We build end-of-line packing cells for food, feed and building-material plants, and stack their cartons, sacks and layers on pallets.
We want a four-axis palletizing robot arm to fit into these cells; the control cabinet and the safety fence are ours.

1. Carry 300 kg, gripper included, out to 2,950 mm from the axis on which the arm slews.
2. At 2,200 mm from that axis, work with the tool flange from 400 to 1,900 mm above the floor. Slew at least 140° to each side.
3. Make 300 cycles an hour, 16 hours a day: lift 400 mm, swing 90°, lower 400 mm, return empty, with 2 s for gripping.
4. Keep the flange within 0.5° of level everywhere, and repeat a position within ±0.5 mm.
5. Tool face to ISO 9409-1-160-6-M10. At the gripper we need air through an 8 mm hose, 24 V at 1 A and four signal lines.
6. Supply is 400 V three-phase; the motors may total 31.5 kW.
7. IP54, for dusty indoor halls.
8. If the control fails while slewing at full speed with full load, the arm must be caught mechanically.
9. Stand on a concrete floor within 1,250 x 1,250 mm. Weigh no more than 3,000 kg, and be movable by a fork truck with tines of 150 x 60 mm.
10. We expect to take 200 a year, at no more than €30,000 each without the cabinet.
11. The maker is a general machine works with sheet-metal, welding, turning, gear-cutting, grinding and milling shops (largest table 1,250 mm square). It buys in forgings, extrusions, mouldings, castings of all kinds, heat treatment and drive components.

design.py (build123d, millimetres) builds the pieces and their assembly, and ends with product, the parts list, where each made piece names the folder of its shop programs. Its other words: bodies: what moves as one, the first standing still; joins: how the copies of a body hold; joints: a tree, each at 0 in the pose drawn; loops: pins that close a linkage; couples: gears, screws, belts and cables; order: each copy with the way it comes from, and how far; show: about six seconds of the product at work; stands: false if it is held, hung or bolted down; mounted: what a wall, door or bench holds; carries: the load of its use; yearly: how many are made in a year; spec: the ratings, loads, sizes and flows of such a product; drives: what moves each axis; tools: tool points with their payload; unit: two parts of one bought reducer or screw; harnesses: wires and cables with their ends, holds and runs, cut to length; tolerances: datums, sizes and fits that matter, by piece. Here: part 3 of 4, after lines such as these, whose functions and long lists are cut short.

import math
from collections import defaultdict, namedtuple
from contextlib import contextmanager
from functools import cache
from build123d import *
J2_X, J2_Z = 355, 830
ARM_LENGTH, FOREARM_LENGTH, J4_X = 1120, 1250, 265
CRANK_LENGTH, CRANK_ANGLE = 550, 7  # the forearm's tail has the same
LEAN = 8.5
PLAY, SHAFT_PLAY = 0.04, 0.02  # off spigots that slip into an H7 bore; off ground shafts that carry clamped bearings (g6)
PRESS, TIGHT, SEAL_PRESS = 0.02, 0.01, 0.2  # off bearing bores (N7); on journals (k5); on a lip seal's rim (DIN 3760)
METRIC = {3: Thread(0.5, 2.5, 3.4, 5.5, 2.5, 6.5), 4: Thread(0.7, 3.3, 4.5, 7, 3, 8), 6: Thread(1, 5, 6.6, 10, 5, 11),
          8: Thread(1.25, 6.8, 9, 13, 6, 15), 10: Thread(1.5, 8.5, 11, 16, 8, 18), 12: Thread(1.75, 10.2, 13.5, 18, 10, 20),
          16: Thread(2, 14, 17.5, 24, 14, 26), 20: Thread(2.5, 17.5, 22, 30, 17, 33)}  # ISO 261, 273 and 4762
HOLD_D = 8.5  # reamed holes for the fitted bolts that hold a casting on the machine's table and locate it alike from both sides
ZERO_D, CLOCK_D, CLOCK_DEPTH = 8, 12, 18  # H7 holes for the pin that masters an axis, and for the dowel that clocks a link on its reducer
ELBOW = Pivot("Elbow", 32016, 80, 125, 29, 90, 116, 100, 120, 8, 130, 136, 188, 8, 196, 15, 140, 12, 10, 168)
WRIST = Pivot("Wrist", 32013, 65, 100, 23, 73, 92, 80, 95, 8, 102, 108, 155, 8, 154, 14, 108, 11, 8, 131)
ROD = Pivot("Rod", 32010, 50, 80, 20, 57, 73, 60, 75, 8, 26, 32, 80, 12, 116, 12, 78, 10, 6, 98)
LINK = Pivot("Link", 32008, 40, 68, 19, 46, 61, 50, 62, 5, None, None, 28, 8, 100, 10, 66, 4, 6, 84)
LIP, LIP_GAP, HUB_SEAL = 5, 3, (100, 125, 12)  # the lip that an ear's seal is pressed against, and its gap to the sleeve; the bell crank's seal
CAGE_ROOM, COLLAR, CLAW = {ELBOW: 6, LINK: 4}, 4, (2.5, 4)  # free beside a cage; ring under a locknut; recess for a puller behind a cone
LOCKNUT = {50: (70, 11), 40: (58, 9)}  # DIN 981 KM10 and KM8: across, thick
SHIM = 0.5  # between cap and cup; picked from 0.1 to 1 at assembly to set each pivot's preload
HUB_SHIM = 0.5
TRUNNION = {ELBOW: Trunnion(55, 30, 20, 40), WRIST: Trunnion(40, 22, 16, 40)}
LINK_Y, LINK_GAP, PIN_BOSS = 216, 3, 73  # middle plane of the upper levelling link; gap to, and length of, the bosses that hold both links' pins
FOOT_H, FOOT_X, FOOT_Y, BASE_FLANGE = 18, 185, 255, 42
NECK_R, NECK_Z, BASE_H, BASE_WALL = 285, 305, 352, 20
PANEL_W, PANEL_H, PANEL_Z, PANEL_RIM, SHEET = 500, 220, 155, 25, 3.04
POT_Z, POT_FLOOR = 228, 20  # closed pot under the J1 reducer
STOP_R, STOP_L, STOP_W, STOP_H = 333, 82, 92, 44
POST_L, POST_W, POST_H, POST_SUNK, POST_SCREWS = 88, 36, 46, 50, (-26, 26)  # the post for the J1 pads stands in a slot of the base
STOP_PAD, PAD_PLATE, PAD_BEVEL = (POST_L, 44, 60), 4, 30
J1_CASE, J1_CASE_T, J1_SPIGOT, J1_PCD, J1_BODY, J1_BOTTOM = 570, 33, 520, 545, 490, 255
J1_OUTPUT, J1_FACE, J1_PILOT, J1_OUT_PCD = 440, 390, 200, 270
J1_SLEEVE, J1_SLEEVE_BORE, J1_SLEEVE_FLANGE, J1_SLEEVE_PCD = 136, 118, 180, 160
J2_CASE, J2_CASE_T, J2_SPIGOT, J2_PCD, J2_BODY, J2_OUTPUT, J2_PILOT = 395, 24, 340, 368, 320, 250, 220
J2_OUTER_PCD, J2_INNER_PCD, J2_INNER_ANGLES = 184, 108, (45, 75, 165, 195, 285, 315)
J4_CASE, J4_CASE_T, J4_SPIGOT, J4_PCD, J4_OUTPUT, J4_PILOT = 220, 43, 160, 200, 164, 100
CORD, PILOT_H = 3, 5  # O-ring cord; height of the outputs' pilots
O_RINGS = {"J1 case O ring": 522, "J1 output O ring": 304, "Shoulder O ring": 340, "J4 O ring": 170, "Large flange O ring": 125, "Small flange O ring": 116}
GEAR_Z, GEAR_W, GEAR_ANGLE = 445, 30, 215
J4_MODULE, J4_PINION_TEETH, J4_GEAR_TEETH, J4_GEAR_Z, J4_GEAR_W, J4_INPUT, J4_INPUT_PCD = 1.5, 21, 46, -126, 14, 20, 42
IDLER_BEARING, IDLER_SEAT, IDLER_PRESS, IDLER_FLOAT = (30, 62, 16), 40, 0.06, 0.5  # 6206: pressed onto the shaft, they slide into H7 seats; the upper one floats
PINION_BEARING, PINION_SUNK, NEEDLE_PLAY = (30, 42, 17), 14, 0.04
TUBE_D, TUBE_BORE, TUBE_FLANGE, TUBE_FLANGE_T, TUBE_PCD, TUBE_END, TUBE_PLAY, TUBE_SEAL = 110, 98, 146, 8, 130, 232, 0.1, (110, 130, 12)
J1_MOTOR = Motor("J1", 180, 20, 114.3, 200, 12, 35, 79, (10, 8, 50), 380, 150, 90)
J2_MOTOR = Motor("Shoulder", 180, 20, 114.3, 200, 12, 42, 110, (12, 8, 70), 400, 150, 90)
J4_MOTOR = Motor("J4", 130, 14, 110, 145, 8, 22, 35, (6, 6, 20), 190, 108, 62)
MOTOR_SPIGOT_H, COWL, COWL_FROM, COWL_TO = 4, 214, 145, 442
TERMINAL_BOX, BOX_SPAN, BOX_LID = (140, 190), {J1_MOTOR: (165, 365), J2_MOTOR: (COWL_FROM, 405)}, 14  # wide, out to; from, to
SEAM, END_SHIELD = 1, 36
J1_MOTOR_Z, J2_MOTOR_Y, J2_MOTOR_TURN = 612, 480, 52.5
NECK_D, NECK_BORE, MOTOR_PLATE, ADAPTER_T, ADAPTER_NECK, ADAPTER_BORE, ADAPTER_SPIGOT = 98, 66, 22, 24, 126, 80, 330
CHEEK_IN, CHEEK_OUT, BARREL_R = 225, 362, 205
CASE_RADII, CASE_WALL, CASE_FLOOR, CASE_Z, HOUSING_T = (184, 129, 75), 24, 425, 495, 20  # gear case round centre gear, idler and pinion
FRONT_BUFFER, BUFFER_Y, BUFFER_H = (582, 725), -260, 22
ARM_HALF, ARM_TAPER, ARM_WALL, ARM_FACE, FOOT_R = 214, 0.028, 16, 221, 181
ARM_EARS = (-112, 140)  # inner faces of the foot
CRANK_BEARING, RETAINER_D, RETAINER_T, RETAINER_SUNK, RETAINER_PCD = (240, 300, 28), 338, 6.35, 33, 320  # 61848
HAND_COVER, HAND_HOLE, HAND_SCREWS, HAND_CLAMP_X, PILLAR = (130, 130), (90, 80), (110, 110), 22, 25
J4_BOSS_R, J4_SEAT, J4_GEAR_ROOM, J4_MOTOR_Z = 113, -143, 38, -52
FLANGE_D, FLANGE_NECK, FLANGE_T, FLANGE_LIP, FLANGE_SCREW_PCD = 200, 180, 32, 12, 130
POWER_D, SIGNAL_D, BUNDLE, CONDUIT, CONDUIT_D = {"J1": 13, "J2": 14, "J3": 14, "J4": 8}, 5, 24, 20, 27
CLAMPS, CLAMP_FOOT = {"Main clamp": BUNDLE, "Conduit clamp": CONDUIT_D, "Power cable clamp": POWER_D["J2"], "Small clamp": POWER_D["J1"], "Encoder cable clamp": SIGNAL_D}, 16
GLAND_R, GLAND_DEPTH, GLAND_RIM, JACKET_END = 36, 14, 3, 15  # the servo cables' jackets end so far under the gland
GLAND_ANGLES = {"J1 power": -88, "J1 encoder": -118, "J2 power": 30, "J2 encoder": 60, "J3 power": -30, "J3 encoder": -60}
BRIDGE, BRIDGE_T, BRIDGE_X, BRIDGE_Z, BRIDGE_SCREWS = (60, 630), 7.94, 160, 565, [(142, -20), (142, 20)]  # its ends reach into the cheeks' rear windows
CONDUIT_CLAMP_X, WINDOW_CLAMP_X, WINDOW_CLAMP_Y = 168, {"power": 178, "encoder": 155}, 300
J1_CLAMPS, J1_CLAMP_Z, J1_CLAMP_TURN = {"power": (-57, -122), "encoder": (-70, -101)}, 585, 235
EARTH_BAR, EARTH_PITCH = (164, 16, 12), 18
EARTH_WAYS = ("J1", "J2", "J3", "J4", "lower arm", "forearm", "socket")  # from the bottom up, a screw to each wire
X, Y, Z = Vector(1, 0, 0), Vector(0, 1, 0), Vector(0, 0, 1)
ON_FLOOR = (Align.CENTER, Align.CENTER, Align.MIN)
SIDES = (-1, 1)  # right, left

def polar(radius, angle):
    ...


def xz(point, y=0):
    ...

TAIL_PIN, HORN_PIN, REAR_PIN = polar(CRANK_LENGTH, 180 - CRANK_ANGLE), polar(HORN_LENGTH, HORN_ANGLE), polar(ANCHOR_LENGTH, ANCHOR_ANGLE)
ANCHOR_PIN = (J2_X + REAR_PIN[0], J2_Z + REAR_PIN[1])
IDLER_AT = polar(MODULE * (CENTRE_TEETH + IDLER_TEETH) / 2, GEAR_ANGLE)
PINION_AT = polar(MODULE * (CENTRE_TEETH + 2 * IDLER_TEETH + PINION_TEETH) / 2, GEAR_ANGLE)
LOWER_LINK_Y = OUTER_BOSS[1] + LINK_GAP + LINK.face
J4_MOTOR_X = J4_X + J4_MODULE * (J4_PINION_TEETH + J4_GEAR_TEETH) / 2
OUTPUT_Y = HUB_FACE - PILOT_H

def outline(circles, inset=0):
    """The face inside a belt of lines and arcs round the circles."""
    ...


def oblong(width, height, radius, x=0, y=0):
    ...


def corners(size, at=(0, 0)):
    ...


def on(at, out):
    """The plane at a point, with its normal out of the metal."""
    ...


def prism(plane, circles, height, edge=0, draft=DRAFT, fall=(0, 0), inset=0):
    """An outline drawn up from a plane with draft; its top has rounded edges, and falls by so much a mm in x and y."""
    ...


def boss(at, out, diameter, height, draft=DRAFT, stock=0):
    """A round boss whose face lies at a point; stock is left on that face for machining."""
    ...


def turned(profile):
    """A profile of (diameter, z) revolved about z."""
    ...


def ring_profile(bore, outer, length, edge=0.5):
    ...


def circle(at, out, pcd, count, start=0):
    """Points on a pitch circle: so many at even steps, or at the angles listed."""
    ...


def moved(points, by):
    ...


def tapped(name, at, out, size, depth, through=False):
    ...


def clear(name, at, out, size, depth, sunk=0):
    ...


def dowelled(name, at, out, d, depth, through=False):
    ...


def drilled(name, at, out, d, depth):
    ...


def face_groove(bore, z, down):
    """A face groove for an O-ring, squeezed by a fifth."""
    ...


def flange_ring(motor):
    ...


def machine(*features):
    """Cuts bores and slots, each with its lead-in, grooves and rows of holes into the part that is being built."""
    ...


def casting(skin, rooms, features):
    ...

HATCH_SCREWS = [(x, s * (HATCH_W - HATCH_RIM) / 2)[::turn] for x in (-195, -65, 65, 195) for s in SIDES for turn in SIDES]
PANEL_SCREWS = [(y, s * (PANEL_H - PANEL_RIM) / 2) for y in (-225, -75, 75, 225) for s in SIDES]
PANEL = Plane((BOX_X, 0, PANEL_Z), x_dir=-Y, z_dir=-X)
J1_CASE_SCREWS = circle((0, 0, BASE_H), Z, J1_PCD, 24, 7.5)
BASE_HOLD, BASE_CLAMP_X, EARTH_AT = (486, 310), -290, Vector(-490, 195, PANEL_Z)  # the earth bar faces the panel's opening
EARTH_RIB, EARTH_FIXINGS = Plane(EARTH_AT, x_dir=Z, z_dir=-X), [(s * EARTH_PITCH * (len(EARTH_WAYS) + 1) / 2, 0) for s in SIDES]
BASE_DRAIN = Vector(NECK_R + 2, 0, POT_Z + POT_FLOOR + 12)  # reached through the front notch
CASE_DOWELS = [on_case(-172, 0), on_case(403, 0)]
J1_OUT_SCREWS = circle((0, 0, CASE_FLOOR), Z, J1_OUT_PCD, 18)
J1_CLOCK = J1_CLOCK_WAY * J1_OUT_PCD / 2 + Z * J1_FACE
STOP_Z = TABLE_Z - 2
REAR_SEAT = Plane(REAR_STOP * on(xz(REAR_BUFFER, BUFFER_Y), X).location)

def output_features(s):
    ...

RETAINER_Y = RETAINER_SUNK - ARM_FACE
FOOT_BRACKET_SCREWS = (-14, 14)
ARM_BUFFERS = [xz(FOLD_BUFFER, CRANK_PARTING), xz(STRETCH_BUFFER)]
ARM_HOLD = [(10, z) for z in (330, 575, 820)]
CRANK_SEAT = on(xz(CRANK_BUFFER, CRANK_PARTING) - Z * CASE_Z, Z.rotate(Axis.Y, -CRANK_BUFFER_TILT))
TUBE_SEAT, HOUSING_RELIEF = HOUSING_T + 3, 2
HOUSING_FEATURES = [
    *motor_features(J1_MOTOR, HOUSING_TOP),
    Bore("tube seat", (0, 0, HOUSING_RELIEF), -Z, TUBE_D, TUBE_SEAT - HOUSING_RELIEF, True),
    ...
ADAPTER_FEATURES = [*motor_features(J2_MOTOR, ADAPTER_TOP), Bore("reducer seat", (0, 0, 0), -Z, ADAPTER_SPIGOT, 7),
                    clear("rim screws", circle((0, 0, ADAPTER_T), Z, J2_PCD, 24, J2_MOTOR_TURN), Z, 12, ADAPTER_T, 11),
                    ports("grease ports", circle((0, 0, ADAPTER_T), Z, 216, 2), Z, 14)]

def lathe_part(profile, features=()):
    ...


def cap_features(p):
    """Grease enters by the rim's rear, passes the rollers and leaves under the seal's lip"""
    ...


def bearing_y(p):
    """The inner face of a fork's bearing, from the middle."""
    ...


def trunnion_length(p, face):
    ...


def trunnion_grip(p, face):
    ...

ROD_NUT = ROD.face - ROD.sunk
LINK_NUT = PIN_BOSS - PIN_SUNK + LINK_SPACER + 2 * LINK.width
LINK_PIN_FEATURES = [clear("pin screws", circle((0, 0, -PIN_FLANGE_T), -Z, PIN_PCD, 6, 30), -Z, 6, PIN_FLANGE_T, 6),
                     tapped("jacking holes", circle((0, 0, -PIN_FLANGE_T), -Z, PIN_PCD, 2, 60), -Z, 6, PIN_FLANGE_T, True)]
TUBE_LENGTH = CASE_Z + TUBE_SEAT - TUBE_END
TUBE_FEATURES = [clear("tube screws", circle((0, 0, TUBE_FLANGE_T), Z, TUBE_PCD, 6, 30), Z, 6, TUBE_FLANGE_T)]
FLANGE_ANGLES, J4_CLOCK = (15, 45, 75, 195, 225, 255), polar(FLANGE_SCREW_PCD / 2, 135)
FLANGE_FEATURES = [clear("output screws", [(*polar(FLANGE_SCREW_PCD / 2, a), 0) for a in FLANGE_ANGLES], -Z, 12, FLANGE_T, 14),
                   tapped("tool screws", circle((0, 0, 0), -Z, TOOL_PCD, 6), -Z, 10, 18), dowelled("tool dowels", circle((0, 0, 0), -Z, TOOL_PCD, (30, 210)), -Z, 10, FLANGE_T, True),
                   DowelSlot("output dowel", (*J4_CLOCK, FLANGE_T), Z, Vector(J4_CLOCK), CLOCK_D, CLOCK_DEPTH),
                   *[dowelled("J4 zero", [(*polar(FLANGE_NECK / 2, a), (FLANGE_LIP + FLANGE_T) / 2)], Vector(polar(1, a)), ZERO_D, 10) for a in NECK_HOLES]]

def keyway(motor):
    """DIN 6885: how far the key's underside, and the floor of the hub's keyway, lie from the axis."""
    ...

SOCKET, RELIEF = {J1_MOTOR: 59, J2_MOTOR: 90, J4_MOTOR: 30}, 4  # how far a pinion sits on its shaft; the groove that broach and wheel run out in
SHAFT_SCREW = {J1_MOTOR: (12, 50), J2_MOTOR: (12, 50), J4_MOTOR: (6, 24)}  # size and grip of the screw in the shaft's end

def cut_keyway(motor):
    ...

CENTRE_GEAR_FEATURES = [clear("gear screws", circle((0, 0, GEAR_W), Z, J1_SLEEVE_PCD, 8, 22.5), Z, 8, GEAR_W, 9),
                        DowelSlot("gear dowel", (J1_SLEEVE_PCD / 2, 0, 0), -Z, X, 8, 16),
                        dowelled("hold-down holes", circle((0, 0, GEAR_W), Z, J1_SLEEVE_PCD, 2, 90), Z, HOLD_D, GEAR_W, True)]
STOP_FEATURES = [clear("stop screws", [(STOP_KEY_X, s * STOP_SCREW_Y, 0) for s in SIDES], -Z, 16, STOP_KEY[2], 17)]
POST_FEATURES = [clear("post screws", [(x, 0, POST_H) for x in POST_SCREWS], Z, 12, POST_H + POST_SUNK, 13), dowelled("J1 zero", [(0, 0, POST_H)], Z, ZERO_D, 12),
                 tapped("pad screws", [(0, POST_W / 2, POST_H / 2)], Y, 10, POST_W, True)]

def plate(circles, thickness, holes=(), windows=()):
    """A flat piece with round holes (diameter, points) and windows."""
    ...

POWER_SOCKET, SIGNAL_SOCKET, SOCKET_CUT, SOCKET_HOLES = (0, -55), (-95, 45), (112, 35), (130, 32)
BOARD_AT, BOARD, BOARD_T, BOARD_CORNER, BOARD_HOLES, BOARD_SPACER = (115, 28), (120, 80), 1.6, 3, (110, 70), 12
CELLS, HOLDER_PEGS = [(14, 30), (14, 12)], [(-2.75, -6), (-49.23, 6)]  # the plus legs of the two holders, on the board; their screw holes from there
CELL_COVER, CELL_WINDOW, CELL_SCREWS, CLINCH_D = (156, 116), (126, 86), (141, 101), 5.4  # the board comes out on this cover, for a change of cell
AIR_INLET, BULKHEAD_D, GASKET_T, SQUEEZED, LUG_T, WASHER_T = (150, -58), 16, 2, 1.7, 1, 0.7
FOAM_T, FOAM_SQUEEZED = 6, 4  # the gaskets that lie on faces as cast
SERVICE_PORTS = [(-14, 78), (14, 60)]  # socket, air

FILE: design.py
def make_connector_plate():
    return plate(oblong(PANEL_W, PANEL_H, 20), SHEET,
                 [(METRIC[6].clear, PANEL_SCREWS), (METRIC[4].clear, corners(SOCKET_HOLES, POWER_SOCKET) + corners(SOCKET_HOLES, SIGNAL_SOCKET)),
                  (CLINCH_D, corners(CELL_SCREWS, BOARD_AT)), (BULKHEAD_D + 0.5, [AIR_INLET])],
                 [oblong(*CELL_WINDOW, 4, *BOARD_AT), *[oblong(*SOCKET_CUT, 3, *at) for at in (POWER_SOCKET, SIGNAL_SOCKET)]])


def make_cell_cover():
    return plate(oblong(*CELL_COVER, 8), SHEET, [(METRIC[4].clear, corners(CELL_SCREWS)), (METRIC[3].clear, corners(BOARD_HOLES))])


def make_cover_gasket():
    return plate(oblong(*CELL_COVER, 8), GASKET_T, [(5, corners(CELL_SCREWS))], [oblong(*CELL_WINDOW, 4)])


def make_gasket():
    return plate(oblong(PANEL_W, PANEL_H, 20), FOAM_T, [(7, PANEL_SCREWS)], [oblong(PANEL_W - 2 * PANEL_RIM, PANEL_H - 2 * PANEL_RIM, 10)])


def make_encoder_board():
    return plate(oblong(*BOARD, BOARD_CORNER), BOARD_T, [(3.2, corners(BOARD_HOLES)), (2.64, [(x + u, y + v) for x, y in CELLS for u, v in HOLDER_PEGS])])


def make_service_plate():
    return plate(oblong(58, 112, 8, 0, 42), SHEET, [(METRIC[6].clear, [(s * 14, 0) for s in SIDES]), (BULKHEAD_D + 0.5, SERVICE_PORTS)])


BRACKET_W, BRACKET_FOOT, BRACKET_BACK, BRACKET_REACH, BRACKET_CLAMP = 56, 30, 26, 150, (140, 130)


def make_cable_bracket():
    """An angle on the shoulder axis, inside the lower arm's foot; its leg carries the conduit's clamp."""
    with BuildPart() as bracket:
        with BuildSketch(Plane.XZ.offset(BRACKET_W / 2)) as section:
            Polygon((BRACKET_FOOT, 0), (BRACKET_FOOT, SHEET), (SHEET - BRACKET_BACK, SHEET), (SHEET - BRACKET_BACK, BRACKET_REACH), (-BRACKET_BACK, BRACKET_REACH),
                    (-BRACKET_BACK, 0), align=None)
            for corner, radius in (((-BRACKET_BACK, 0), 2 * SHEET), ((SHEET - BRACKET_BACK, SHEET), SHEET)):
                fillet(section.vertices().sort_by_distance(corner)[0], radius)
        extrude(amount=-BRACKET_W)
        with BuildSketch(Plane.YZ.offset(-BRACKET_BACK)):
            with Locations((BRACKET_CLAMP[0] / 2, BRACKET_CLAMP[1])):
                SlotCenterToCenter(BRACKET_CLAMP[0], 2 * (BRACKET_REACH - BRACKET_CLAMP[1]))
            with Locations(BRACKET_CLAMP):
                Circle(METRIC[8].clear / 2, mode=Mode.SUBTRACT)
        extrude(amount=SHEET)
        machine(clear("bracket screws", [(0, y, SHEET) for y in FOOT_BRACKET_SCREWS], Z, 10, SHEET))
    return bracket.part


def make_cable_bridge():
    """It carries the conduit's clamp in its middle, and the shoulder motors' cables through the windows, clear of the iron"""
    clamps = [(CONDUIT_CLAMP_X, 0), *[(x, s * WINDOW_CLAMP_Y) for x in WINDOW_CLAMP_X.values() for s in SIDES]]
    return plate(oblong(*BRIDGE, 8, BRIDGE_X), BRIDGE_T, [(METRIC[8].clear, BRIDGE_SCREWS + clamps)])


# ================================================================ Bought parts
def hexagon(across, z0, z1, mode=Mode.ADD):
    with BuildSketch(Plane.XY.offset(z0)) as sketch:
        RegularPolygon(across / 2, 6, major_radius=False)
    extrude(sketch.sketch, amount=z1 - z0, mode=mode)


def make_screw(size, length):
    t = METRIC[size]
    with BuildPart() as screw:
        add(turned([(0, -length), (size - 1.2, -length), (size, 0.6 - length), (size, 0), (t.head, 0), (t.head, 0.9 * size), (t.head - 0.2 * size, size), (0, size)]))
        hexagon(t.key, 0.45 * size, size, Mode.SUBTRACT)
    return screw.part


NUTS = {3: (5.5, BOARD_SPACER), 4: (7, 3.2), 16: (20, 4), 20: (30, 18)}  # M3: the board's spacer; M16 x 1.5: bulkhead nut


def make_nut(size):
    with BuildPart() as nut:
        hexagon(NUTS[size][0], 0, NUTS[size][1])
        Hole(size / 2)
    return nut.part


def make_lock_nut(size):
    across, height = NUTS[size]
    top = {4: 5, 20: 24}[size]
    with BuildPart() as nut:
        add(make_nut(size))
        add(turned([(size, height), (0.94 * across, height), (0.8 * across, top), (size, top)]))
    return nut.part


def make_clinch_nut():
    return lathe_part([(4, -0.9), (CLINCH_D, -0.9), (CLINCH_D, 0), (7.9, 0), (7.9, 2), (4, 2)])


def make_set_screw(size, length):
    with BuildPart() as screw:
        add(turned([(0, -length), (size - 1.2, -length), (size, 0.6 - length), (size, 0), (0, 0)]))
        hexagon(size / 2, -size / 2, 0, Mode.SUBTRACT)
    return screw.part


def make_shim(p):
    return lathe_part([(p.rest, 0), (p.outer - 0.5, 0), (p.outer - 0.5, SHIM), (p.rest, SHIM)])


def make_hub_shim():
    return lathe_part([(ELBOW.bore + 0.1, 0), (ELBOW.abut, 0), (ELBOW.abut, HUB_SHIM), (ELBOW.bore + 0.1, HUB_SHIM)])


def make_grease_nipple():
    with BuildPart() as nipple:
        add(turned([(0, -6), (4.8, -6), (6, -5.4), (6, 0), (0, 0)]))
        hexagon(7, 0, 3)
        add(turned([(0, -6), (2, -6), (2, 1.5), (5, 3), (0, 3)]), mode=Mode.SUBTRACT)
    return nipple.part


def make_clamp_pillar():
    return lathe_part(ring_profile(8.4, 18, PILLAR))


GLAND_HOLES = {"conduit": ((0, 0), CONDUIT_D),
               **{cable: (polar(GLAND_R, angle), POWER_D[cable.split()[0]] if "power" in cable else SIGNAL_D) for cable, angle in GLAND_ANGLES.items()}}


def make_tube_gland():
    """A plug of conductive rubber, slit to each hole, that shuts the cable tube's top. It seals on the jackets, and earths the motor cables' screens where they are bared"""
    rim = TUBE_BORE + 6
    return lathe_part([(0, -GLAND_DEPTH), (TUBE_BORE - 1, -GLAND_DEPTH), (TUBE_BORE + 2, 4 - GLAND_DEPTH), (TUBE_BORE + 2, 0), (rim, 0), (rim, GLAND_RIM), (0, GLAND_RIM)],
                      [drilled(cable, [(*at, GLAND_RIM)], Z, d, GLAND_RIM + GLAND_DEPTH) for cable, (at, d) in GLAND_HOLES.items()])


EARTH_BAR_FEATURES = [tapped("earth screws", [(EARTH_FIXINGS[0][0] + k * EARTH_PITCH, 0, EARTH_BAR[2]) for k, _ in enumerate(EARTH_WAYS, 1)], Z, 6, EARTH_BAR[2], True),
                      clear("bar screws", moved(EARTH_FIXINGS, Z * EARTH_BAR[2]), Z, 6, EARTH_BAR[2])]


def make_earth_bar():
    with BuildPart() as bar:
        Box(*EARTH_BAR, align=ON_FLOOR)
        machine(*EARTH_BAR_FEATURES)
    return bar.part


def make_tube_grommet():
    """A lip that keeps the cables off the lower end of the cable tube"""
    bore, rim = TUBE_BORE - 5, TUBE_BORE + 6
    return lathe_part([(bore + 2, -14), (TUBE_BORE - 1, -14), (TUBE_BORE + 0.5, -11), (TUBE_BORE + 0.5, 0), (rim, 0), (rim, 3), (rim - 2, 4), (bore + 5, 4), (bore, 1), (bore, -10)])


def make_hole_plug():
    return lathe_part([(0, -8), (HOLD_D - 0.5, -8), (HOLD_D + 0.5, -6), (HOLD_D + 0.5, 0), (0, 0)])


def make_earth_lock_washer():
    """Its teeth bite through the paint."""
    with BuildPart() as washer:
        with BuildSketch():
            Circle(5.5)
            Circle(3.2, mode=Mode.SUBTRACT)
            with PolarLocations(5.5, 12):
                Rectangle(2, 0.6, mode=Mode.SUBTRACT)
        extrude(amount=WASHER_T)
    return washer.part


def make_locknut(pivot):
    bore = pivot.bore
    across, thick = LOCKNUT[bore]
    with BuildPart() as nut:
        add(turned([(bore, 0), (bore + 10, 0), (across, 2.5), (across, thick), (bore, thick)]))
        with PolarLocations(across / 2, 4):
            Box(5, 6, 3 * thick, mode=Mode.SUBTRACT)
    return nut.part


def make_dowel(d, length):
    """At its nominal size; m6 makes it about 0.01 tight in a reamed hole"""
    return lathe_part([(0, 0), (0.8 * d, 0), (d, d / 10), (d, length - d / 10), (0.8 * d, length), (0, length)])


def make_plug():
    with BuildPart() as plug:
        add(turned([(0, -8), (10, -8), (10, 0), (14, 0), (14, 3), (0, 3)]))
        hexagon(5, -2, 3, Mode.SUBTRACT)
    return plug.part


def race(p, z):
    """The diameter of a tapered roller bearing's outer race; the cup's back lies at z = width."""
    return p.outer - (p.outer - p.bore) * (0.07 + 0.27 * z / p.width)


def make_cone(p):
    """The inner ring with its rollers and cage as one body"""
    w = p.width
    return lathe_part([(p.bore + 2, 0), (p.sleeve + 4, 0), (p.sleeve + 4, 0.22 * w), (race(p, 0.26 * w) - 0.1, 0.26 * w), (race(p, 0.88 * w) - 0.1, 0.88 * w),
                       (p.abut + 4, 0.84 * w), (p.abut + 4, w), (p.bore + 2, w), (p.bore, w - 1), (p.bore, 1)])


def make_cup(p):
    w = p.width
    return lathe_part([(race(p, 0.22 * w), 0.22 * w), (p.outer, 0.22 * w), (p.outer, w - 1), (p.outer - 2, w), (race(p, w), w)])


def make_ball_ring(size, outer):
    """The inner ring of a deep-groove ball bearing with its ball set, or the outer ring."""
    bore, across, width = size
    depth = (across - bore) / 2
    with BuildPart() as ring:
        add(turned(ring_profile(across - 0.66 * depth, across, width, 1) if outer else ring_profile(bore, bore + 0.66 * depth, width, 1)))
        with Locations((0, 0, width / 2)):
            Torus((bore + across) / 4, 0.28 * depth + 0.05 * outer, mode=Mode.SUBTRACT if outer else Mode.ADD)
    return ring.part


def make_needle_bearing():
    """The outer ring with its needles and cage as one body"""
    bore, across, width = PINION_BEARING
    return lathe_part(ring_profile(bore + NEEDLE_PLAY, across, width))


SEALS = {**{f"{p.name} seal": (p.sleeve, p.seal_d, p.seal) for p in (ELBOW, WRIST, ROD, LINK)}, "Hub seal": HUB_SEAL, "Tube seal": TUBE_SEAL}


def make_seal(bore, outer, width):
    """A lip seal, its open side toward +z."""
    wall = (outer - bore) / 4
    return lathe_part([(bore + 1, 0), (outer + SEAL_PRESS, 0), (outer + SEAL_PRESS, width), (outer - wall, width), (outer - wall, 0.3 * width), (bore + wall + 1, 0.3 * width),
                       (bore + wall, 0.9 * width), (bore, 0.9 * width), (bore, 0.6 * width)])


def make_o_ring(bore):
    with BuildPart() as ring:
        Torus((bore + CORD) / 2, CORD / 2)
    return ring.part


def make_buffer(d):
    return lathe_part([(0, -16), (10, -16), (10, 0), (d, 0), (d, BUFFER_H - 6), (d - 8, BUFFER_H), (0, BUFFER_H)])


def make_stop_pad():
    """Its steel plate takes the screw; the base's face under it keeps it from turning; its outer corner is bevelled"""
    length, width, height = STOP_PAD
    with BuildPart() as pad:
        add(prism(Plane.XY, oblong(length, width, 4), height, 3, draft=0))
        split(bisect_by=Plane((PAD_BEVEL - length / 2, 0, height), z_dir=Z - X), keep=Keep.BOTTOM)
        machine(clear("pad screw", [(0, 0, height)], Z, 10, height, height - PAD_PLATE))
    return pad.part


def make_clamp(bore):
    """A rubber-lined clamp on an M8 boss; the cables run along x."""
    with BuildPart() as clamp:
        Cylinder(9, CLAMP_FOOT, align=ON_FLOOR)
        Cylinder(4, CLAMP_FOOT - 3, align=ON_FLOOR, mode=Mode.SUBTRACT)
        with Locations(Location((0, 0, CLAMP_FOOT + bore / 2), (0, 90, 0))):
            Cylinder(bore / 2 + 2.5, 22)
            Cylinder(bore / 2, 22, mode=Mode.SUBTRACT)
    return clamp.part


SOCKET_FLANGE, SOCKET_BACK, BULKHEAD_BACK = 5, 16, 24


def make_socket(groups, contact):
    with BuildPart() as socket:
        add(plate(oblong(140, 43, 4), SOCKET_FLANGE, [(METRIC[4].clear, corners(SOCKET_HOLES))]))
        add(prism(Plane.XY, oblong(118, 41, 5), 29, 1, draft=0))
        add(prism(Plane.XY.offset(20), oblong(108, 33, 3), 9, draft=0), mode=Mode.SUBTRACT)
        add(prism(Plane.XY.offset(-SOCKET_BACK), oblong(SOCKET_CUT[0] - 2, SOCKET_CUT[1] - 1, 3), SOCKET_BACK, draft=0))
        with Locations([(*pin, 20) for pins in groups for pin in pins]):
            Hole(contact / 2, 10)
    return socket.part


def make_bulkhead(nose, bore):
    """A panel socket or air coupling with an M16 x 1.5 shank."""
    with BuildPart() as body:
        add(turned([(0, -BULKHEAD_BACK), (BULKHEAD_D, -BULKHEAD_BACK), (BULKHEAD_D, 0), (nose, 0), (nose, 22), (nose - 2, 23), (0, 23)]))
        hexagon(20, 0, 7)
        Hole(bore / 2)
    return body.part


# Reducers: the case, the output that it carries on its main bearings, and the input. Discs, pins and cranks are not drawn.
def rib(d, z0, z1, play=0):
    """Where one part of a unit runs in another: a bearing's two slanted tracks."""
    step = min(d / 30, 10)
    return [(d + play, z0), (d + 2 * step + play, z0 + step), (d + 2 * step + play, z1 - step), (d + play, z1)]


J1_CASE_FEATURES = [clear("case screws", moved(J1_CASE_SCREWS, Z * J1_CASE_T), Z, 12, J1_CASE_T, 13)]
J1_OUTPUT_FEATURES = [tapped("output screws", moved(J1_OUT_SCREWS, Z * (J1_FACE - CASE_FLOOR)), Z, 16, 30), dowelled("output dowel", [J1_CLOCK], Z, CLOCK_D, CLOCK_DEPTH)]
J1_INPUT_FEATURES = [tapped("gear screws", circle((0, 0, GEAR_Z), Z, J1_SLEEVE_PCD, 8, 22.5), Z, 8, 20, True), dowelled("gear dowel", [(J1_SLEEVE_PCD / 2, 0, GEAR_Z)], Z, 8, 14)]
J2_CASE_FEATURES = [clear("case screws", circle((0, 0, J2_CASE_T), Z, J2_PCD, 24, J2_MOTOR_TURN), Z, 12, J2_CASE_T)]
J2_FACE = OUTPUT_Y - CHEEK_OUT
J2_OUTPUT_FEATURES = [tapped("output screws", circle((0, 0, J2_FACE), -Z, J2_OUTER_PCD, 24), -Z, 12, 26), tapped("output screws", circle((0, 0, J2_FACE), -Z, J2_INNER_PCD, J2_INNER_ANGLES), -Z, 16, 26),
                      dowelled("output dowel", [(J2_INNER_PCD / 2, 0, J2_FACE)], -Z, CLOCK_D, CLOCK_DEPTH)]
J4_FACE = -J4_CASE_T - 2
J4_CASE_FEATURES = [clear("case screws", circle((0, 0, -J4_CASE_T), -Z, J4_PCD, 12, 15), -Z, 8, J4_CASE_T, 9)]
J4_OUTPUT_FEATURES = [tapped("output screws", moved(FLANGE_FEATURES[0].at, Z * J4_FACE), -Z, 12, 22), dowelled("output dowel", [(*J4_CLOCK, J4_FACE)], -Z, CLOCK_D, CLOCK_DEPTH)]
J4_INPUT_Z = J4_GEAR_Z - J4_SEAT
J4_INPUT_FEATURES = [tapped("gear screws", circle((0, 0, J4_INPUT_Z), Z, J4_INPUT_PCD, 4, 45), Z, 6, 11), dowelled("gear dowel", [(J4_INPUT_PCD / 2, 0, J4_INPUT_Z)], Z, 5, 8)]


def make_j1_case():
    top, spigot = BASE_H + J1_CASE_T, J1_SPIGOT - PLAY
    body = turned([(J1_OUTPUT + 0.2, J1_BOTTOM), (J1_BODY, J1_BOTTOM), (J1_BODY, BASE_H - 22), (spigot - 2, BASE_H - 22), (spigot, BASE_H - 21), (spigot, BASE_H), (J1_CASE, BASE_H),
                   (J1_CASE, top - 1), (J1_CASE - 2, top), (J1_OUTPUT + 0.2, top), *rib(J1_OUTPUT, J1_BOTTOM + 15, top - 20, 0.2)[::-1]])
    return casting(body, [face_groove(O_RINGS["J1 case O ring"], BASE_H, -1)], J1_CASE_FEATURES)


def make_j1_output():
    pilot, bore = J1_PILOT - PLAY, J1_SLEEVE + 0.2
    body = turned([(bore, J1_BOTTOM), (J1_OUTPUT, J1_BOTTOM), *rib(J1_OUTPUT, J1_BOTTOM + 15, BASE_H + J1_CASE_T - 20), (J1_OUTPUT, J1_FACE), (pilot, J1_FACE),
                   (pilot, J1_FACE + PILOT_H), (bore, J1_FACE + PILOT_H), *rib(J1_SLEEVE, 320, 380, 0.2)[::-1]])
    return casting(body, [face_groove(O_RINGS["J1 output O ring"], J1_FACE, 1)], J1_OUTPUT_FEATURES)


def make_j1_input():
    return lathe_part([(J1_SLEEVE_BORE, 305), (J1_SLEEVE, 305), *rib(J1_SLEEVE, 320, 380), (J1_SLEEVE, GEAR_Z - 20), (J1_SLEEVE_FLANGE, GEAR_Z - 20), (J1_SLEEVE_FLANGE, GEAR_Z),
                       (J1_SLEEVE - PLAY, GEAR_Z), (J1_SLEEVE - PLAY, GEAR_Z + 10), (J1_SLEEVE_BORE, GEAR_Z + 10)], J1_INPUT_FEATURES)


def make_shoulder_case():
    spigot, outer, top, bore = J2_SPIGOT - PLAY, ADAPTER_SPIGOT - PLAY, J2_CASE_T + 6, J2_OUTPUT + 0.2
    body = turned([(bore, -128), (J2_BODY - 4, -128), (J2_BODY, -126), (J2_BODY, -32), (spigot - 2, -32), (spigot, -31), (spigot, 0), (J2_CASE, 0), (J2_CASE, J2_CASE_T),
                   (outer, J2_CASE_T), (outer, top), (bore, top), *rib(J2_OUTPUT, -112, 5, 0.2)[::-1]])
    return casting(body, [face_groove(O_RINGS["Shoulder O ring"], J2_CASE_T, 1)], J2_CASE_FEATURES)


def make_shoulder_output():
    pilot = J2_PILOT - PLAY
    return lathe_part([(0, J2_FACE), (pilot - 2, J2_FACE), (pilot, J2_FACE + 1), (pilot, J2_FACE + 24), (J2_OUTPUT, J2_FACE + 24), *rib(J2_OUTPUT, -112, 5), (J2_OUTPUT, 18),
                       (90, 18), (90, -10), (36.2, -10), (36.2, -75), (0, -75)], J2_OUTPUT_FEATURES)


def make_shoulder_input():
    m = J2_MOTOR
    screw, seat, mouth = METRIC[SHAFT_SCREW[m][0]], -m.reach - SHAFT_SCREW[m][1], SOCKET[m] - m.reach
    with BuildPart() as shaft:
        add(turned([(screw.seat, -m.reach - 80), (36, -m.reach - 80), (36, -m.reach - 14), (62, -m.reach - 8), (62, mouth), (m.shaft + 2, mouth), (m.shaft, mouth - 1),
                    (m.shaft, -m.reach), (screw.clear, -m.reach), (screw.clear, seat), (screw.seat, seat)]))
        cut_keyway(m)
    return shaft.part


def make_j4_case():
    spigot = J4_SPIGOT - PLAY
    body = turned([(J4_OUTPUT + 0.2, -J4_CASE_T), (J4_CASE - 2, -J4_CASE_T), (J4_CASE, 1 - J4_CASE_T), (J4_CASE, 0), (spigot, 0), (spigot, 11), (spigot - 2, 12), (130.2, 12),
                   *rib(130, -8, 8, 0.2)[::-1], (130.2, -13), (J4_OUTPUT + 0.2, -13)])
    return casting(body, [face_groove(O_RINGS["J4 O ring"], 0, 1)], J4_CASE_FEATURES)


def make_j4_output():
    pilot = J4_PILOT - PLAY
    return lathe_part([(0, J4_FACE - PILOT_H), (pilot, J4_FACE - PILOT_H), (pilot, J4_FACE), (J4_OUTPUT, J4_FACE), (J4_OUTPUT, -14), (130, -14), *rib(130, -8, 8), (130, 12),
                       (56.2, 12), *rib(56, -6, 8, 0.2)[::-1], (56.2, -12), (0, -12)], J4_OUTPUT_FEATURES)


def make_j4_input():
    return lathe_part([(0, -10), (56, -10), *rib(56, -6, 8), (56, J4_INPUT_Z), (J4_INPUT - PLAY, J4_INPUT_Z), (J4_INPUT - PLAY, J4_INPUT_Z + 8), (0, J4_INPUT_Z + 8)], J4_INPUT_FEATURES)


# Servo motors: the flange's face is z = 0, the shaft points to -z, the sockets lie toward +x.
def motor_sockets(m):
    """Mouth, way out and diameter of the power and the encoder socket."""
    if m is J4_MOTOR:
        return [(Vector(m.frame / 2 + 12, 0, z), X, d) for z, d in ((95, 19), (178, 14))]
    out, start = TERMINAL_BOX[1], BOX_SPAN[m][0]
    return [(Vector(out - 35, y, start - 12), -Z, d) for y, d in ((-26, 40 if m is J2_MOTOR else 26), (26, 19))]


def motor_stack(m):
    """Where winding, brake and encoder lie."""
    return [(round(a * m.length), round(b * m.length)) for a, b in ((0.16, 0.66), (0.72, 0.84), (0.88, 0.95))]


def make_terminal_box(m):
    (width, out), (start, end) = TERMINAL_BOX, BOX_SPAN[m]
    foot, middle = m.frame / 2 - 7, (0, (start + end) / 2)
    plan = oblong(width, end - start, 8, *middle)
    with BuildPart() as box:
        add(prism(Plane.YZ.offset(foot), plan, out - foot, 4, draft=0))
        with BuildSketch(Plane.YZ.offset(out - BOX_LID)):  # the lid's seam
            add(outline(plan, -SEAM))
            add(outline(plan, SEAM), mode=Mode.SUBTRACT)
        extrude(amount=SEAM, mode=Mode.SUBTRACT)
        with Locations(Plane.YZ.offset(out)), Locations(corners((width - 22, end - start - 22), middle)):
            add(make_screw(4, 12))
    return box.part


def make_motor_housing(m):
    with BuildPart() as housing:
        with BuildSketch():
            RectangleRounded(m.frame - 4, m.frame - 4, 10)
            with PolarLocations(m.pcd / 2 + 20 - METRIC[m.screw].seat / 2 - 1, 4, 45):  # the corners are cut back for the screws
                Rectangle(40, m.frame, mode=Mode.SUBTRACT)
            with PolarLocations(m.frame / 2 - 2, 4), GridLocations(1, m.frame / 6, 1, 3):
                Rectangle(5, 4, mode=Mode.SUBTRACT)
        extrude(amount=m.length)
        with BuildSketch(*[Plane.XY.offset(z) for z in (END_SHIELD, m.length - END_SHIELD)]):  # the end shields' seams
            Rectangle(m.frame, m.frame)
            Rectangle(m.frame - 4 - 2 * SEAM, m.frame - 4 - 2 * SEAM, mode=Mode.SUBTRACT)
        extrude(amount=SEAM, mode=Mode.SUBTRACT)
        add(plate(oblong(m.frame, m.frame, 18), m.flange, [(METRIC[m.screw].clear, [polar(m.pcd / 2, 45 + 90 * k) for k in range(4)])]))
        add(boss((0, 0, -MOTOR_SPIGOT_H), -Z, m.spigot - PLAY, MOTOR_SPIGOT_H, 0))
        if m is J4_MOTOR:  # sloping shoulders, ribbed encoder cap, socket plate
            add(turned([(m.frame - 20, m.length), (m.frame + 30, m.length), (m.frame + 30, m.length - 18)]), mode=Mode.SUBTRACT)
            with BuildSketch(Plane.XY.offset(m.length)):
                Circle(42)
                with PolarLocations(42, 16):
                    Circle(2.5, mode=Mode.SUBTRACT)
            extrude(amount=38)
            add(prism(Plane.YZ.offset(m.frame / 2 - 6), oblong(40, 120, 5, 0, 129), 9, draft=0))
        else:
            add(make_terminal_box(m))
        add([boss(at, out, d, 14, 0) for at, out, d in motor_sockets(m)])
        add(turned([(0, -MOTOR_SPIGOT_H), (m.shaft + 3.1, -MOTOR_SPIGOT_H), (m.shaft + 3.1, m.flange), (m.stator, m.flange), (m.stator, motor_stack(m)[2][1]), (0, motor_stack(m)[2][1])]),
            mode=Mode.SUBTRACT)
    return housing.part


def make_shoulder_motor_cowl():
    """The shoulder motors' cowl slides on from behind, round the terminal box."""
    (width, out), end = TERMINAL_BOX, BOX_SPAN[J2_MOTOR][1]
    with BuildPart() as cowl:
        with BuildSketch(Plane.XY.offset(COWL_FROM)) as section:
            Rectangle(COWL, COWL)
            chamfer(section.vertices(), 22)
        extrude(amount=COWL_TO - COWL_FROM)
        chamfer(cowl.edges().group_by(Axis.Z)[0], 6)
        fillet(cowl.edges().group_by(Axis.Z)[-1], 3)
        with BuildSketch(Plane.XY.offset(COWL_FROM)):
            RectangleRounded(J2_MOTOR.frame - 4, J2_MOTOR.frame - 4, 10)
            with PolarLocations(COWL / 2, 4), Locations([(0, y) for y in (-62, -24, 24, 62)]):
                Rectangle(6, 6)
        extrude(amount=COWL_TO - COWL_FROM - 4, mode=Mode.SUBTRACT)
        with Locations((J2_MOTOR.frame / 2 - 7, 0, 0)):
            Box(out, width, end, align=(Align.MIN, Align.CENTER, Align.MIN), mode=Mode.SUBTRACT)
    return cowl.part


def make_motor_insert(m, k):
    """Stator, brake or encoder"""
    z0, z1 = motor_stack(m)[k]
    bore = m.shaft + 3.1 if k else m.rotor + 1.6
    return lathe_part([(bore, z0), (m.stator, z0), (m.stator, z1), (bore, z1)])


def make_key(m):
    width, height, length = m.key
    with BuildPart() as key:
        with BuildSketch(Plane.YZ.offset(keyway(m)[0])), Locations((0, 4 + length / 2 - m.reach)):
            SlotOverall(length, width, rotation=90)
        extrude(amount=height)
    return key.part


def rotor_features(m):
    return [tapped("shaft screw", [(0, 0, -m.reach)], -Z, SHAFT_SCREW[m][0], 2.4 * SHAFT_SCREW[m][0])]


def make_rotor(m):
    (z0, z1), _, (_, end) = motor_stack(m)
    journal = m.shaft + 3
    with BuildPart() as rotor:
        add(turned([(0, -m.reach), (m.shaft - 2, -m.reach), (m.shaft, 1 - m.reach), (m.shaft, -MOTOR_SPIGOT_H), (journal, -MOTOR_SPIGOT_H), (journal, m.flange + 0.1),
                    (journal + 10, m.flange + 0.1), (journal + 10, z0), (m.rotor, z0), (m.rotor, z1), (journal, z1), (journal, end - 0.1), (0, end - 0.1)]))
        add(make_key(m), mode=Mode.SUBTRACT)
        machine(*rotor_features(m))
    return rotor.part


# ================================================================ Where everything goes, and in what order
SHOULDER = Vector(J2_X, 0, J2_Z)
ELBOW_AT = SHOULDER + xz(polar(ARM_LENGTH, 90 + LEAN))
WRIST_AT = ELBOW_AT + X * FOREARM_LENGTH
J4_AT = WRIST_AT + (J4_X, 0, J4_SEAT)
TOOL_AT = J4_AT + Z * (J4_FACE - FLANGE_T)
SHOULDER_DRIVES = {"J2": (1, "lower arm"), "J3": (-1, "crank")}


def on_shoulder(s, y):
    """On a cheek, turned so that the motor stands on a corner with its terminal box to the lower rear."""
    return Plane(SHOULDER + Y * s * y, x_dir=-xz(polar(1, J2_MOTOR_TURN)), z_dir=Y * s).location


FRAMES = {"base": Pos(), "turntable": Pos(), "lower arm": Location(SHOULDER, (0, -LEAN, 0)), "crank": Location(SHOULDER, (0, CRANK_ANGLE, 0)),
          "push rod": Location(SHOULDER + xz(TAIL_PIN), (0, -LEAN, 0)), "forearm": Pos(ELBOW_AT), "bell crank": Pos(ELBOW_AT),
          "lower link": Location(xz(ANCHOR_PIN, LOWER_LINK_Y), (0, -90 - LEAN, 0)), "upper link": Pos(ELBOW_AT + xz(HORN_PIN, LINK_Y)), "wrist": Pos(WRIST_AT)}
MOTORS = {"J1": (J1_MOTOR, Pos(*PINION_AT, J1_MOTOR_Z)), "J2": (J2_MOTOR, on_shoulder(1, J2_MOTOR_Y)), "J3": (J2_MOTOR, on_shoulder(-1, J2_MOTOR_Y)),
          "J4": (J4_MOTOR, Location(WRIST_AT + (J4_MOTOR_X, 0, J4_MOTOR_Z), (0, 0, 180)))}
PLACES, BODIES, JOINS, ORDER, HOLDS, LUGS, DRIVE_PARTS = defaultdict(list), defaultdict(list), [], [[]], {}, {}, {}
FLIP = Rot(180, 0, 0)


def axis_of(place):
    return Plane(place).z_dir


def point(frame, *at):
    return (frame * Pos(*at)).position


def copy(piece, body, place):
    PLACES[piece].append(place)
    BODIES[body].append(f"{piece}-{len(PLACES[piece])}")
    return BODIES[body][-1]


def step(names, way, travel):
    ORDER[-1].append({"put": list(names), "from": way, "travel": travel})


def after_way(*path):
    """The last step's copies come round a corner first."""
    last = ORDER[-1][-1]
    last["path"] = [last.pop("from") * last.pop("travel"), *path]


def put(piece, body, place, travel=40, way=None, pressed_in=None):
    """One copy in a step of its own; it comes from along its own z, unless another way is given."""
    name = copy(piece, body, place)
    step([name], way or axis_of(place), travel)
    if pressed_in:
        JOINS.append([name, pressed_in, "press"])
    return name


def put_all(piece, body, frame, points, out, travel=30, pressed_in=None):
    places = [frame * on(p, out).location for p in points]
    names = [copy(piece, body, place) for place in places]
    step(names, axis_of(places[0]), travel)
    JOINS.extend([name, pressed_in, "press"] for name in names if pressed_in)
    return names


def screws(body, frame, points, out, size, length, sunk=0):
    return put_all(f"Screw M{size}x{length}", body, frame, points, out, length + size + 6 + sunk)


def named(features, name):
    return [f for f in features if f.name == name]


def screws_in(body, frame, holes, length, sunk=0):
    size = next(size for size, thread in METRIC.items() if thread.clear == holes.d)
    return screws(body, frame, moved(holes.at, -holes.out * holes.seat_depth), holes.out, size, length, sunk)


def plugs(body, frame, features):
    for holes in named(features, "grease ports"):
        put_all("Grease plug", body, frame, holes.at, holes.out, 14)


def hole_plugs(body, piece, holes):
    """They close an arm's hold-down holes flush with its sides."""
    for s in SIDES:
        put_all("Hole plug", body, FRAMES[body], [xz(p, s * y) for p, y in holes], Y * s, 14, piece)


@contextmanager
def aside(name, *path):
    """What is put together inside is built on the bench, and then brought in along the path."""
    ORDER.append([])
    yield
    steps = ORDER.pop()
    ORDER[-1] += [{"group": name, "steps": steps}, {"put": ["@" + name], "path": list(path)}]


def bearing(kind, inner, outer, place, way, housing=None, shaft=None):
    """It is pressed into a housing or onto a shaft."""
    rings = [copy(f"{kind} bearing inner", inner, place), copy(f"{kind} bearing outer", outer, place)]
    step(rings, way, 80)
    JOINS.extend([ring, seat, "press"] for ring, seat in zip(rings, (shaft, housing)) if seat)
    return rings


def close(p, body, face, piece=None, shim=True):
    if shim:
        put(f"{p.name} shim", body, face * Pos(0, 0, -p.sunk))
    with aside(f"cap {len(PLACES['Grease nipple']) + 1}", axis_of(face) * 40):
        cap = put(piece or f"{p.name} cap", body, face)
        put_all("Grease nipple", body, face, cap_features(p)[-1].at, -X, 12)
    screws_in(body, face, cap_features(p)[0], {10: 25, 8: 20, 6: 16}[p.screw], p.rise)
    return cap

def clock(body, frame, features, housing):
    """The dowel in a reducer's output, which the link's slot slips over."""
    (hole,) = named(features, "output dowel")
    put_all("Dowel 12x30", body, frame, moved(hole.at, hole.out * -15), hole.out, 20, housing)


def fork_bearings(p, centre, hub, fork, housing):
    """Spacer, seal and bearing in each ear of a fork; gives the frames of its right and left side."""
    frames = [centre * on((0, 0, 0), Y * s).location for s in SIDES]
    for side in frames:
        put(f"{p.name} spacer", hub, side * Pos(0, 0, p.hub), 70)
        put(f"{p.name} seal", fork, side * Pos(0, 0, p.slot + LIP + p.seal) * FLIP, 70, axis_of(side), housing)
        bearing(p.name, hub, fork, side * Pos(0, 0, bearing_y(p)), axis_of(side), housing)
    return frames


def eye_bearings(p, face, pin, eye, housing):
    """Seal and a face-to-face pair of bearings in the eye of a link that only pulls and pushes."""
    middle = face * Pos(0, 0, -p.sunk - p.width)
    put(f"{p.name} seal", eye, face * Pos(0, 0, p.seal - 2 * p.face) * FLIP, 30, pressed_in=housing)
    for place in (middle * FLIP, middle):
        bearing(p.name, pin, eye, place, axis_of(face), housing)


def lock(p, body, seat):
    put(f"{p.name} collar", body, seat, 30)
    put(f"{p.name} locknut", body, seat * Pos(0, 0, COLLAR), 25)


def fit_trunnion(piece, p, side, face):
    t, grip = TRUNNION[p], trunnion_grip(p, face)
    place = side * Pos(0, 0, p.hub - t.seat + 1)
    put(piece, "forearm", place, trunnion_length(p, face) + 20)
    put(f"Screw M{t.screw}x{grip + round(t.floor, -1)}", "forearm", place * Pos(0, 0, grip), 300)


def fit_rod_pin(centre, fork, housing):
    sides = fork_bearings(ROD, centre, "push rod", fork, housing)
    with aside(f"{fork} pin", axis_of(sides[1]) * 190):  # its first nut, locked on the bench, is its head
        put("Rod pin", "push rod", sides[1])
        lock(ROD, "push rod", sides[1] * Pos(0, 0, ROD_NUT))
    lock(ROD, "push rod", sides[0] * Pos(0, 0, ROD_NUT))
    for side in sides:
        close(ROD, fork, side * Pos(0, 0, ROD.face))
        after_way(-X * 300)


def fit_link_pin(body, features):
    """The pin goes through its boss, the spacer and the link's bearings, and a locknut clamps them."""
    seat = FRAMES[body] * on(features.at, -features.out).location
    put("Link pin", body, seat, 150, -axis_of(seat))
    screws_in(body, seat, LINK_PIN_FEATURES[0], 16)
    lock(LINK, body, seat * Pos(0, 0, LINK_NUT))


def fit_link(piece, features, pins, way):
    body = piece.lower()
    faces = [FRAMES[body] * on(f.at, f.out).location for f in named(features, "bearing seat")]
    with aside(body, way):
        link = put(piece, body, FRAMES[body])
        for face, (pin, _) in zip(faces, pins):
            eye_bearings(LINK, face, pin, body, link)
            put("Link spacer", pin, face * Pos(0, 0, -2 * LINK.face - LINK_GAP), way=-axis_of(face))
    for face, pin in zip(faces, pins):
        fit_link_pin(*pin)
        close(LINK, body, face)


def fit_motor(axis, body, turn=0):
    m, place = MOTORS[axis]
    rotor, shaft = f"{axis} rotor", place * Rot(0, 0, turn)
    put(flange_ring(m), body, place * Pos(0, 0, -0.4 * CORD))
    with aside(f"{axis} motor", axis_of(place) * 200):
        parts = [*[copy(f"{m.name} motor {part}", body, place) for part in ("housing", "stator", "brake", "encoder")], copy(f"{m.name} motor rotor", rotor, shaft)]
        step(parts, axis_of(place), 40)
        put(f"{m.name} key", rotor, shaft, 20, Plane(shaft).x_dir, parts[-1])
        size, grip = SHAFT_SCREW[m]
        put("Shoulder reducer input" if m is J2_MOTOR else f"{axis} pinion", rotor, shaft, m.reach + 10, -axis_of(place))
        put(f"Screw M{size}x{5 * round((grip + 1.7 * size) / 5)}", rotor, shaft * Pos(0, 0, -m.reach - grip) * FLIP, 130)
    screws(body, place, circle((0, 0, m.flange), Z, m.pcd, 4, 45), Z, m.screw, 30 if m is J4_MOTOR else 40, m.length - 20)
    if m is J2_MOTOR:
        put("Shoulder motor cowl", body, place, m.length - COWL_FROM + 20)
    DRIVE_PARTS[axis] = [parts[0], parts[-1]]


def fit_clamp(hold, piece, body, seat, wall, *path):
    """A clamp on a seat whose x runs along the cables, screwed on from behind a wall or, without one, onto a stud."""
    if not wall:
        put("Clamp stud", body, seat * Pos(0, 0, 11))
    name = put(piece, body, seat, 10)
    after_way(*path)
    if wall:
        screws(body, seat, [(0, 0, -wall)], -Z, 8, 12 if wall < 5 else 5 * round((wall + 10) / 5))
    HOLDS[hold] = {"by": name, "at": point(seat, 0, 0, CLAMP_FOOT + CLAMPS[piece] / 2), "along": Plane(seat).x_dir}


def fit_hand_cover(hold, body, seat):
    place = FRAMES[body] * seat.location
    inside = place * Pos(HAND_CLAMP_X, 0, 0) * FLIP
    with aside(f"{hold} cover", axis_of(place) * 90):
        put("Hand cover", body, place)
        put("Clamp pillar", body, inside)
        fit_clamp(hold, "Conduit clamp", body, inside * Pos(0, 0, PILLAR), SHEET + PILLAR)
    HOLDS[hold]["after"] = f"@{hold} cover"
    screws(body, place, [(*p, SHEET) for p in corners(HAND_SCREWS)], Z, 6, 16)


def fit_earth_screw(end, body, seat):
    """A ring lug between a serrated washer and its screw; the wire leaves along the seat's x."""
    put("Earth lock washer", body, seat, 20)
    screw = put("Earth screw", body, seat * Pos(0, 0, WASHER_T + LUG_T), 20)
    LUGS[end] = {"on": screw, "by": "ring M6", "at": point(seat, 0, 0, WASHER_T), "out": Plane(seat).x_dir, "row": axis_of(seat), "after": screw}


def fit_bulkhead(piece, body, place):
    put(piece, body, place * Pos(0, 0, SHEET))
    put("Bulkhead nut", body, place * FLIP, 25)


PLATE = PANEL.offset(FOAM_SQUEEZED).location
COVER = PLATE * Pos(*BOARD_AT, SHEET + SQUEEZED)
BOARD_PLACE = COVER * Pos(0, 0, -BOARD_SPACER) * FLIP
BAR_PLACE, TUBE_MOUTH = EARTH_RIB.offset(WASHER_T).location, Pos(0, 0, CASE_Z + TUBE_SEAT + TUBE_FLANGE_T)


def build_base():
    here = FRAMES["base"]
    with aside("base", Z * 100):  # its underside is closed while it lies on its back; later work goes through the panel's opening
        base = put("Base", "base", here)
        fit_clamp("base", "Main clamp", "base", Pos(BASE_CLAMP_X, 0, BASE_FLANGE), BASE_FLANGE - FOOT_H, X * 150, -Z * 140)
        under = on((0, 0, FOOT_H), -Z)
        put("Base gasket", "base", under.location)
        put("Base cover", "base", under.offset(FOAM_SQUEEZED).location)
        screws("base", under.location, [(*p, FOAM_SQUEEZED + SHEET) for p in HATCH_SCREWS], Z, 6, 16)
    put_all("Earth lock washer", "base", EARTH_RIB.location, EARTH_FIXINGS, Z, 70)
    put("Earth bar", "base", BAR_PLACE, 70)
    screws_in("base", BAR_PLACE, EARTH_BAR_FEATURES[1], 25)
    post = Pos(-STOP_R, 0, BASE_H)
    with aside("buffer post", Z * (POST_SUNK + 20)):
        put("Buffer post", "base", post)
        for s in SIDES:
            side = post * on((0, s * POST_W / 2, POST_H / 2), Y * s).location
            put("Stop pad", "base", side)
            screws("base", side, [(0, 0, PAD_PLATE)], Z, 10, 20, STOP_PAD[2])
    screws_in("base", post, POST_FEATURES[0], 100)
    put("Drain plug", "base", on(BASE_DRAIN - X, X).location)
    put("Tube seal", "base", Pos(0, 0, POT_Z + POT_FLOOR - TUBE_SEAL[2]), 140, pressed_in=base)
    put("J1 case O ring", "base", Pos(0, 0, BASE_H + 0.4 * CORD))
    step([copy("J1 reducer case", "base", here), copy("J1 reducer output", "turntable", here), copy("J1 reducer input", "centre gear", Rot(0, 0, GEAR_ANGLE))], Z, 160)
    screws_in("base", here, J1_CASE_FEATURES[0], 45)


def build_turntable():
    here, housing, wheel = FRAMES["turntable"], Pos(0, 0, CASE_Z), Location((0, 0, GEAR_Z), (0, 0, GEAR_ANGLE))
    put("J1 output O ring", "turntable", Pos(0, 0, J1_FACE - 0.4 * CORD), 80)
    clock("turntable", here, J1_OUTPUT_FEATURES, "J1 reducer output-1")
    with aside("turntable", Z * 150):
        table = put("Turntable", "turntable", here)
        put_all("Dowel 8x28", "turntable", here, moved(CASE_DOWELS, -Z * 14), Z, pressed_in=table)
        stop = Pos(STOP_R, 0, STOP_Z)
        put("Stop block", "turntable", stop, 60, -Z)
        screws_in("turntable", stop, STOP_FEATURES[0], 50)
    screws("turntable", here, J1_OUT_SCREWS, Z, 16, 60)
    put_all("Dowel 8x28", "centre gear", wheel, [(J1_SLEEVE_PCD / 2, 0, -14)], Z, pressed_in="J1 reducer input-1")
    put("Centre gear", "centre gear", wheel, 70)
    screws_in("centre gear", wheel, CENTRE_GEAR_FEATURES[0], 35)
    put("Pinion bearing", "turntable", Pos(*PINION_AT, CASE_FLOOR - PINION_SUNK), 100, pressed_in=table)
    with aside("idler", Z * 100):  # wheel and bearings go on under the bench press, so no force passes through the balls
        idler = put("Idler shaft", "idler", Pos(*IDLER_AT, GEAR_Z))
        put("Idler", "idler", Location((*IDLER_AT, GEAR_Z), (0, 0, GEAR_ANGLE)), 80, pressed_in=idler)
        for s, z in zip(SIDES, (CASE_FLOOR - IDLER_BEARING[2], CASE_Z)):
            bearing("Idler", "idler", "turntable", Pos(*IDLER_AT, z), Z * s, shaft=idler)
    with aside("input housing", Z * 80):  # its rim, and the cable tube's flange, are bedded on anaerobic sealant
        put("J1 input housing", "turntable", housing)
        for (cable, at), piece in zip(J1_CLAMPS.items(), ("Small clamp", "Encoder cable clamp")):
            fit_clamp(f"J1 {cable} clamp", piece, "turntable", Location((*at, J1_CLAMP_Z), (0, 0, J1_CLAMP_TURN)), 0)
        put("Small buffer", "turntable", housing * CRANK_SEAT.location)
    screws_in("turntable", housing, named(HOUSING_FEATURES, "housing screws")[0], 30)
    plugs("turntable", housing, HOUSING_FEATURES)
    with aside("cable tube", Z * (TUBE_LENGTH + 20)):
        tube = put("Cable tube", "turntable", housing * Pos(0, 0, TUBE_SEAT))
        put("Tube grommet", "turntable", Pos(0, 0, TUBE_END) * FLIP, pressed_in=tube)
    screws_in("turntable", housing * Pos(0, 0, TUBE_SEAT), TUBE_FEATURES[0], 20)
    deck = Pos(0, 0, BRIDGE_Z + BRIDGE_T)
    with aside("cable bridge", Vector(4, 0, 10), Y * 700):  # through the left cheek's window
        put("Cable bridge", "turntable", Pos(0, 0, BRIDGE_Z))
        fit_clamp("turntable", "Conduit clamp", "turntable", deck * Pos(CONDUIT_CLAMP_X, 0), BRIDGE_T)
        for axis, (s, _) in SHOULDER_DRIVES.items():
            for (cable, x), piece in zip(WINDOW_CLAMP_X.items(), ("Power cable clamp", "Encoder cable clamp")):
                fit_clamp(f"{axis} {cable} clamp", piece, "turntable", deck * Location((x, s * WINDOW_CLAMP_Y, 0), (0, 0, s * 90)), BRIDGE_T)
    screws("turntable", deck, BRIDGE_SCREWS, Z, 8, 20)
    put("Large buffer", "turntable", Pos(xz(FRONT_BUFFER, BUFFER_Y)), 22)
    put("Small buffer", "turntable", REAR_SEAT.location, 22)


def build_shoulder():
    arm, crank = FRAMES["lower arm"], FRAMES["crank"]
    with aside("lower arm", Z * 450):
        housing = put("Lower arm", "lower arm", arm)
        seat = arm * on((0, RETAINER_Y, 0), -Y).location
        rings = bearing("Crank", "crank", "lower arm", seat * FLIP, -Y, housing)
        put("Bearing retainer", "lower arm", seat)
        screws("lower arm", seat, circle((0, 0, RETAINER_T), Z, RETAINER_PCD, 8), Z, 6, 16)
        put("Crank", "crank", crank, 95, Y, rings[0])
        after_way(-Z * 350)
        put_all("Large buffer", "lower arm", arm, ARM_BUFFERS, -X, 22)
        hole_plugs("lower arm", housing, [(p, ARM_HALF - ARM_TAPER * p[1]) for p in ARM_HOLD])
    for axis, (s, body) in SHOULDER_DRIVES.items():
        adapter, output = on_shoulder(s, CHEEK_OUT + J2_CASE_T), FRAMES[body] * on((0, s * CHEEK_OUT, 0), Y * s).location
        with aside(f"{axis} reducer", Y * s * 200):
            parts = [copy("Shoulder reducer case", "turntable", on_shoulder(s, CHEEK_OUT)), copy("Shoulder reducer output", body, output)]
            step(parts, Y * s, 40)
            clock(body, output, J2_OUTPUT_FEATURES, parts[1])
        put("Shoulder O ring", "turntable", adapter * Pos(0, 0, -0.4 * CORD), 110)
        put("Shoulder adapter", "turntable", adapter, 110)
        screws_in("turntable", adapter, named(ADAPTER_FEATURES, "rim screws")[0], 60)
        plugs("turntable", adapter, ADAPTER_FEATURES)
        for holes in named(output_features(s), "output screws"):
            screws_in(body, FRAMES[body], holes, 50, 110 if s < 0 else 20)
            after_way(X * 600)  # through the mouth of the arm's foot
        fit_motor(axis, "turntable")
    bracket = arm * on((0, ARM_EARS[1], 0), -Y).location
    with aside("cable bracket", -Y * 12, -Z * 100, X * 260):
        put("Cable bracket", "lower arm", bracket)
        fit_clamp("arm foot", "Conduit clamp", "lower arm", bracket * on((SHEET - BRACKET_BACK, *BRACKET_CLAMP), X).location, SHEET)
    screws("lower arm", bracket, [(0, z, SHEET) for z in FOOT_BRACKET_SCREWS], Z, 10, 25)
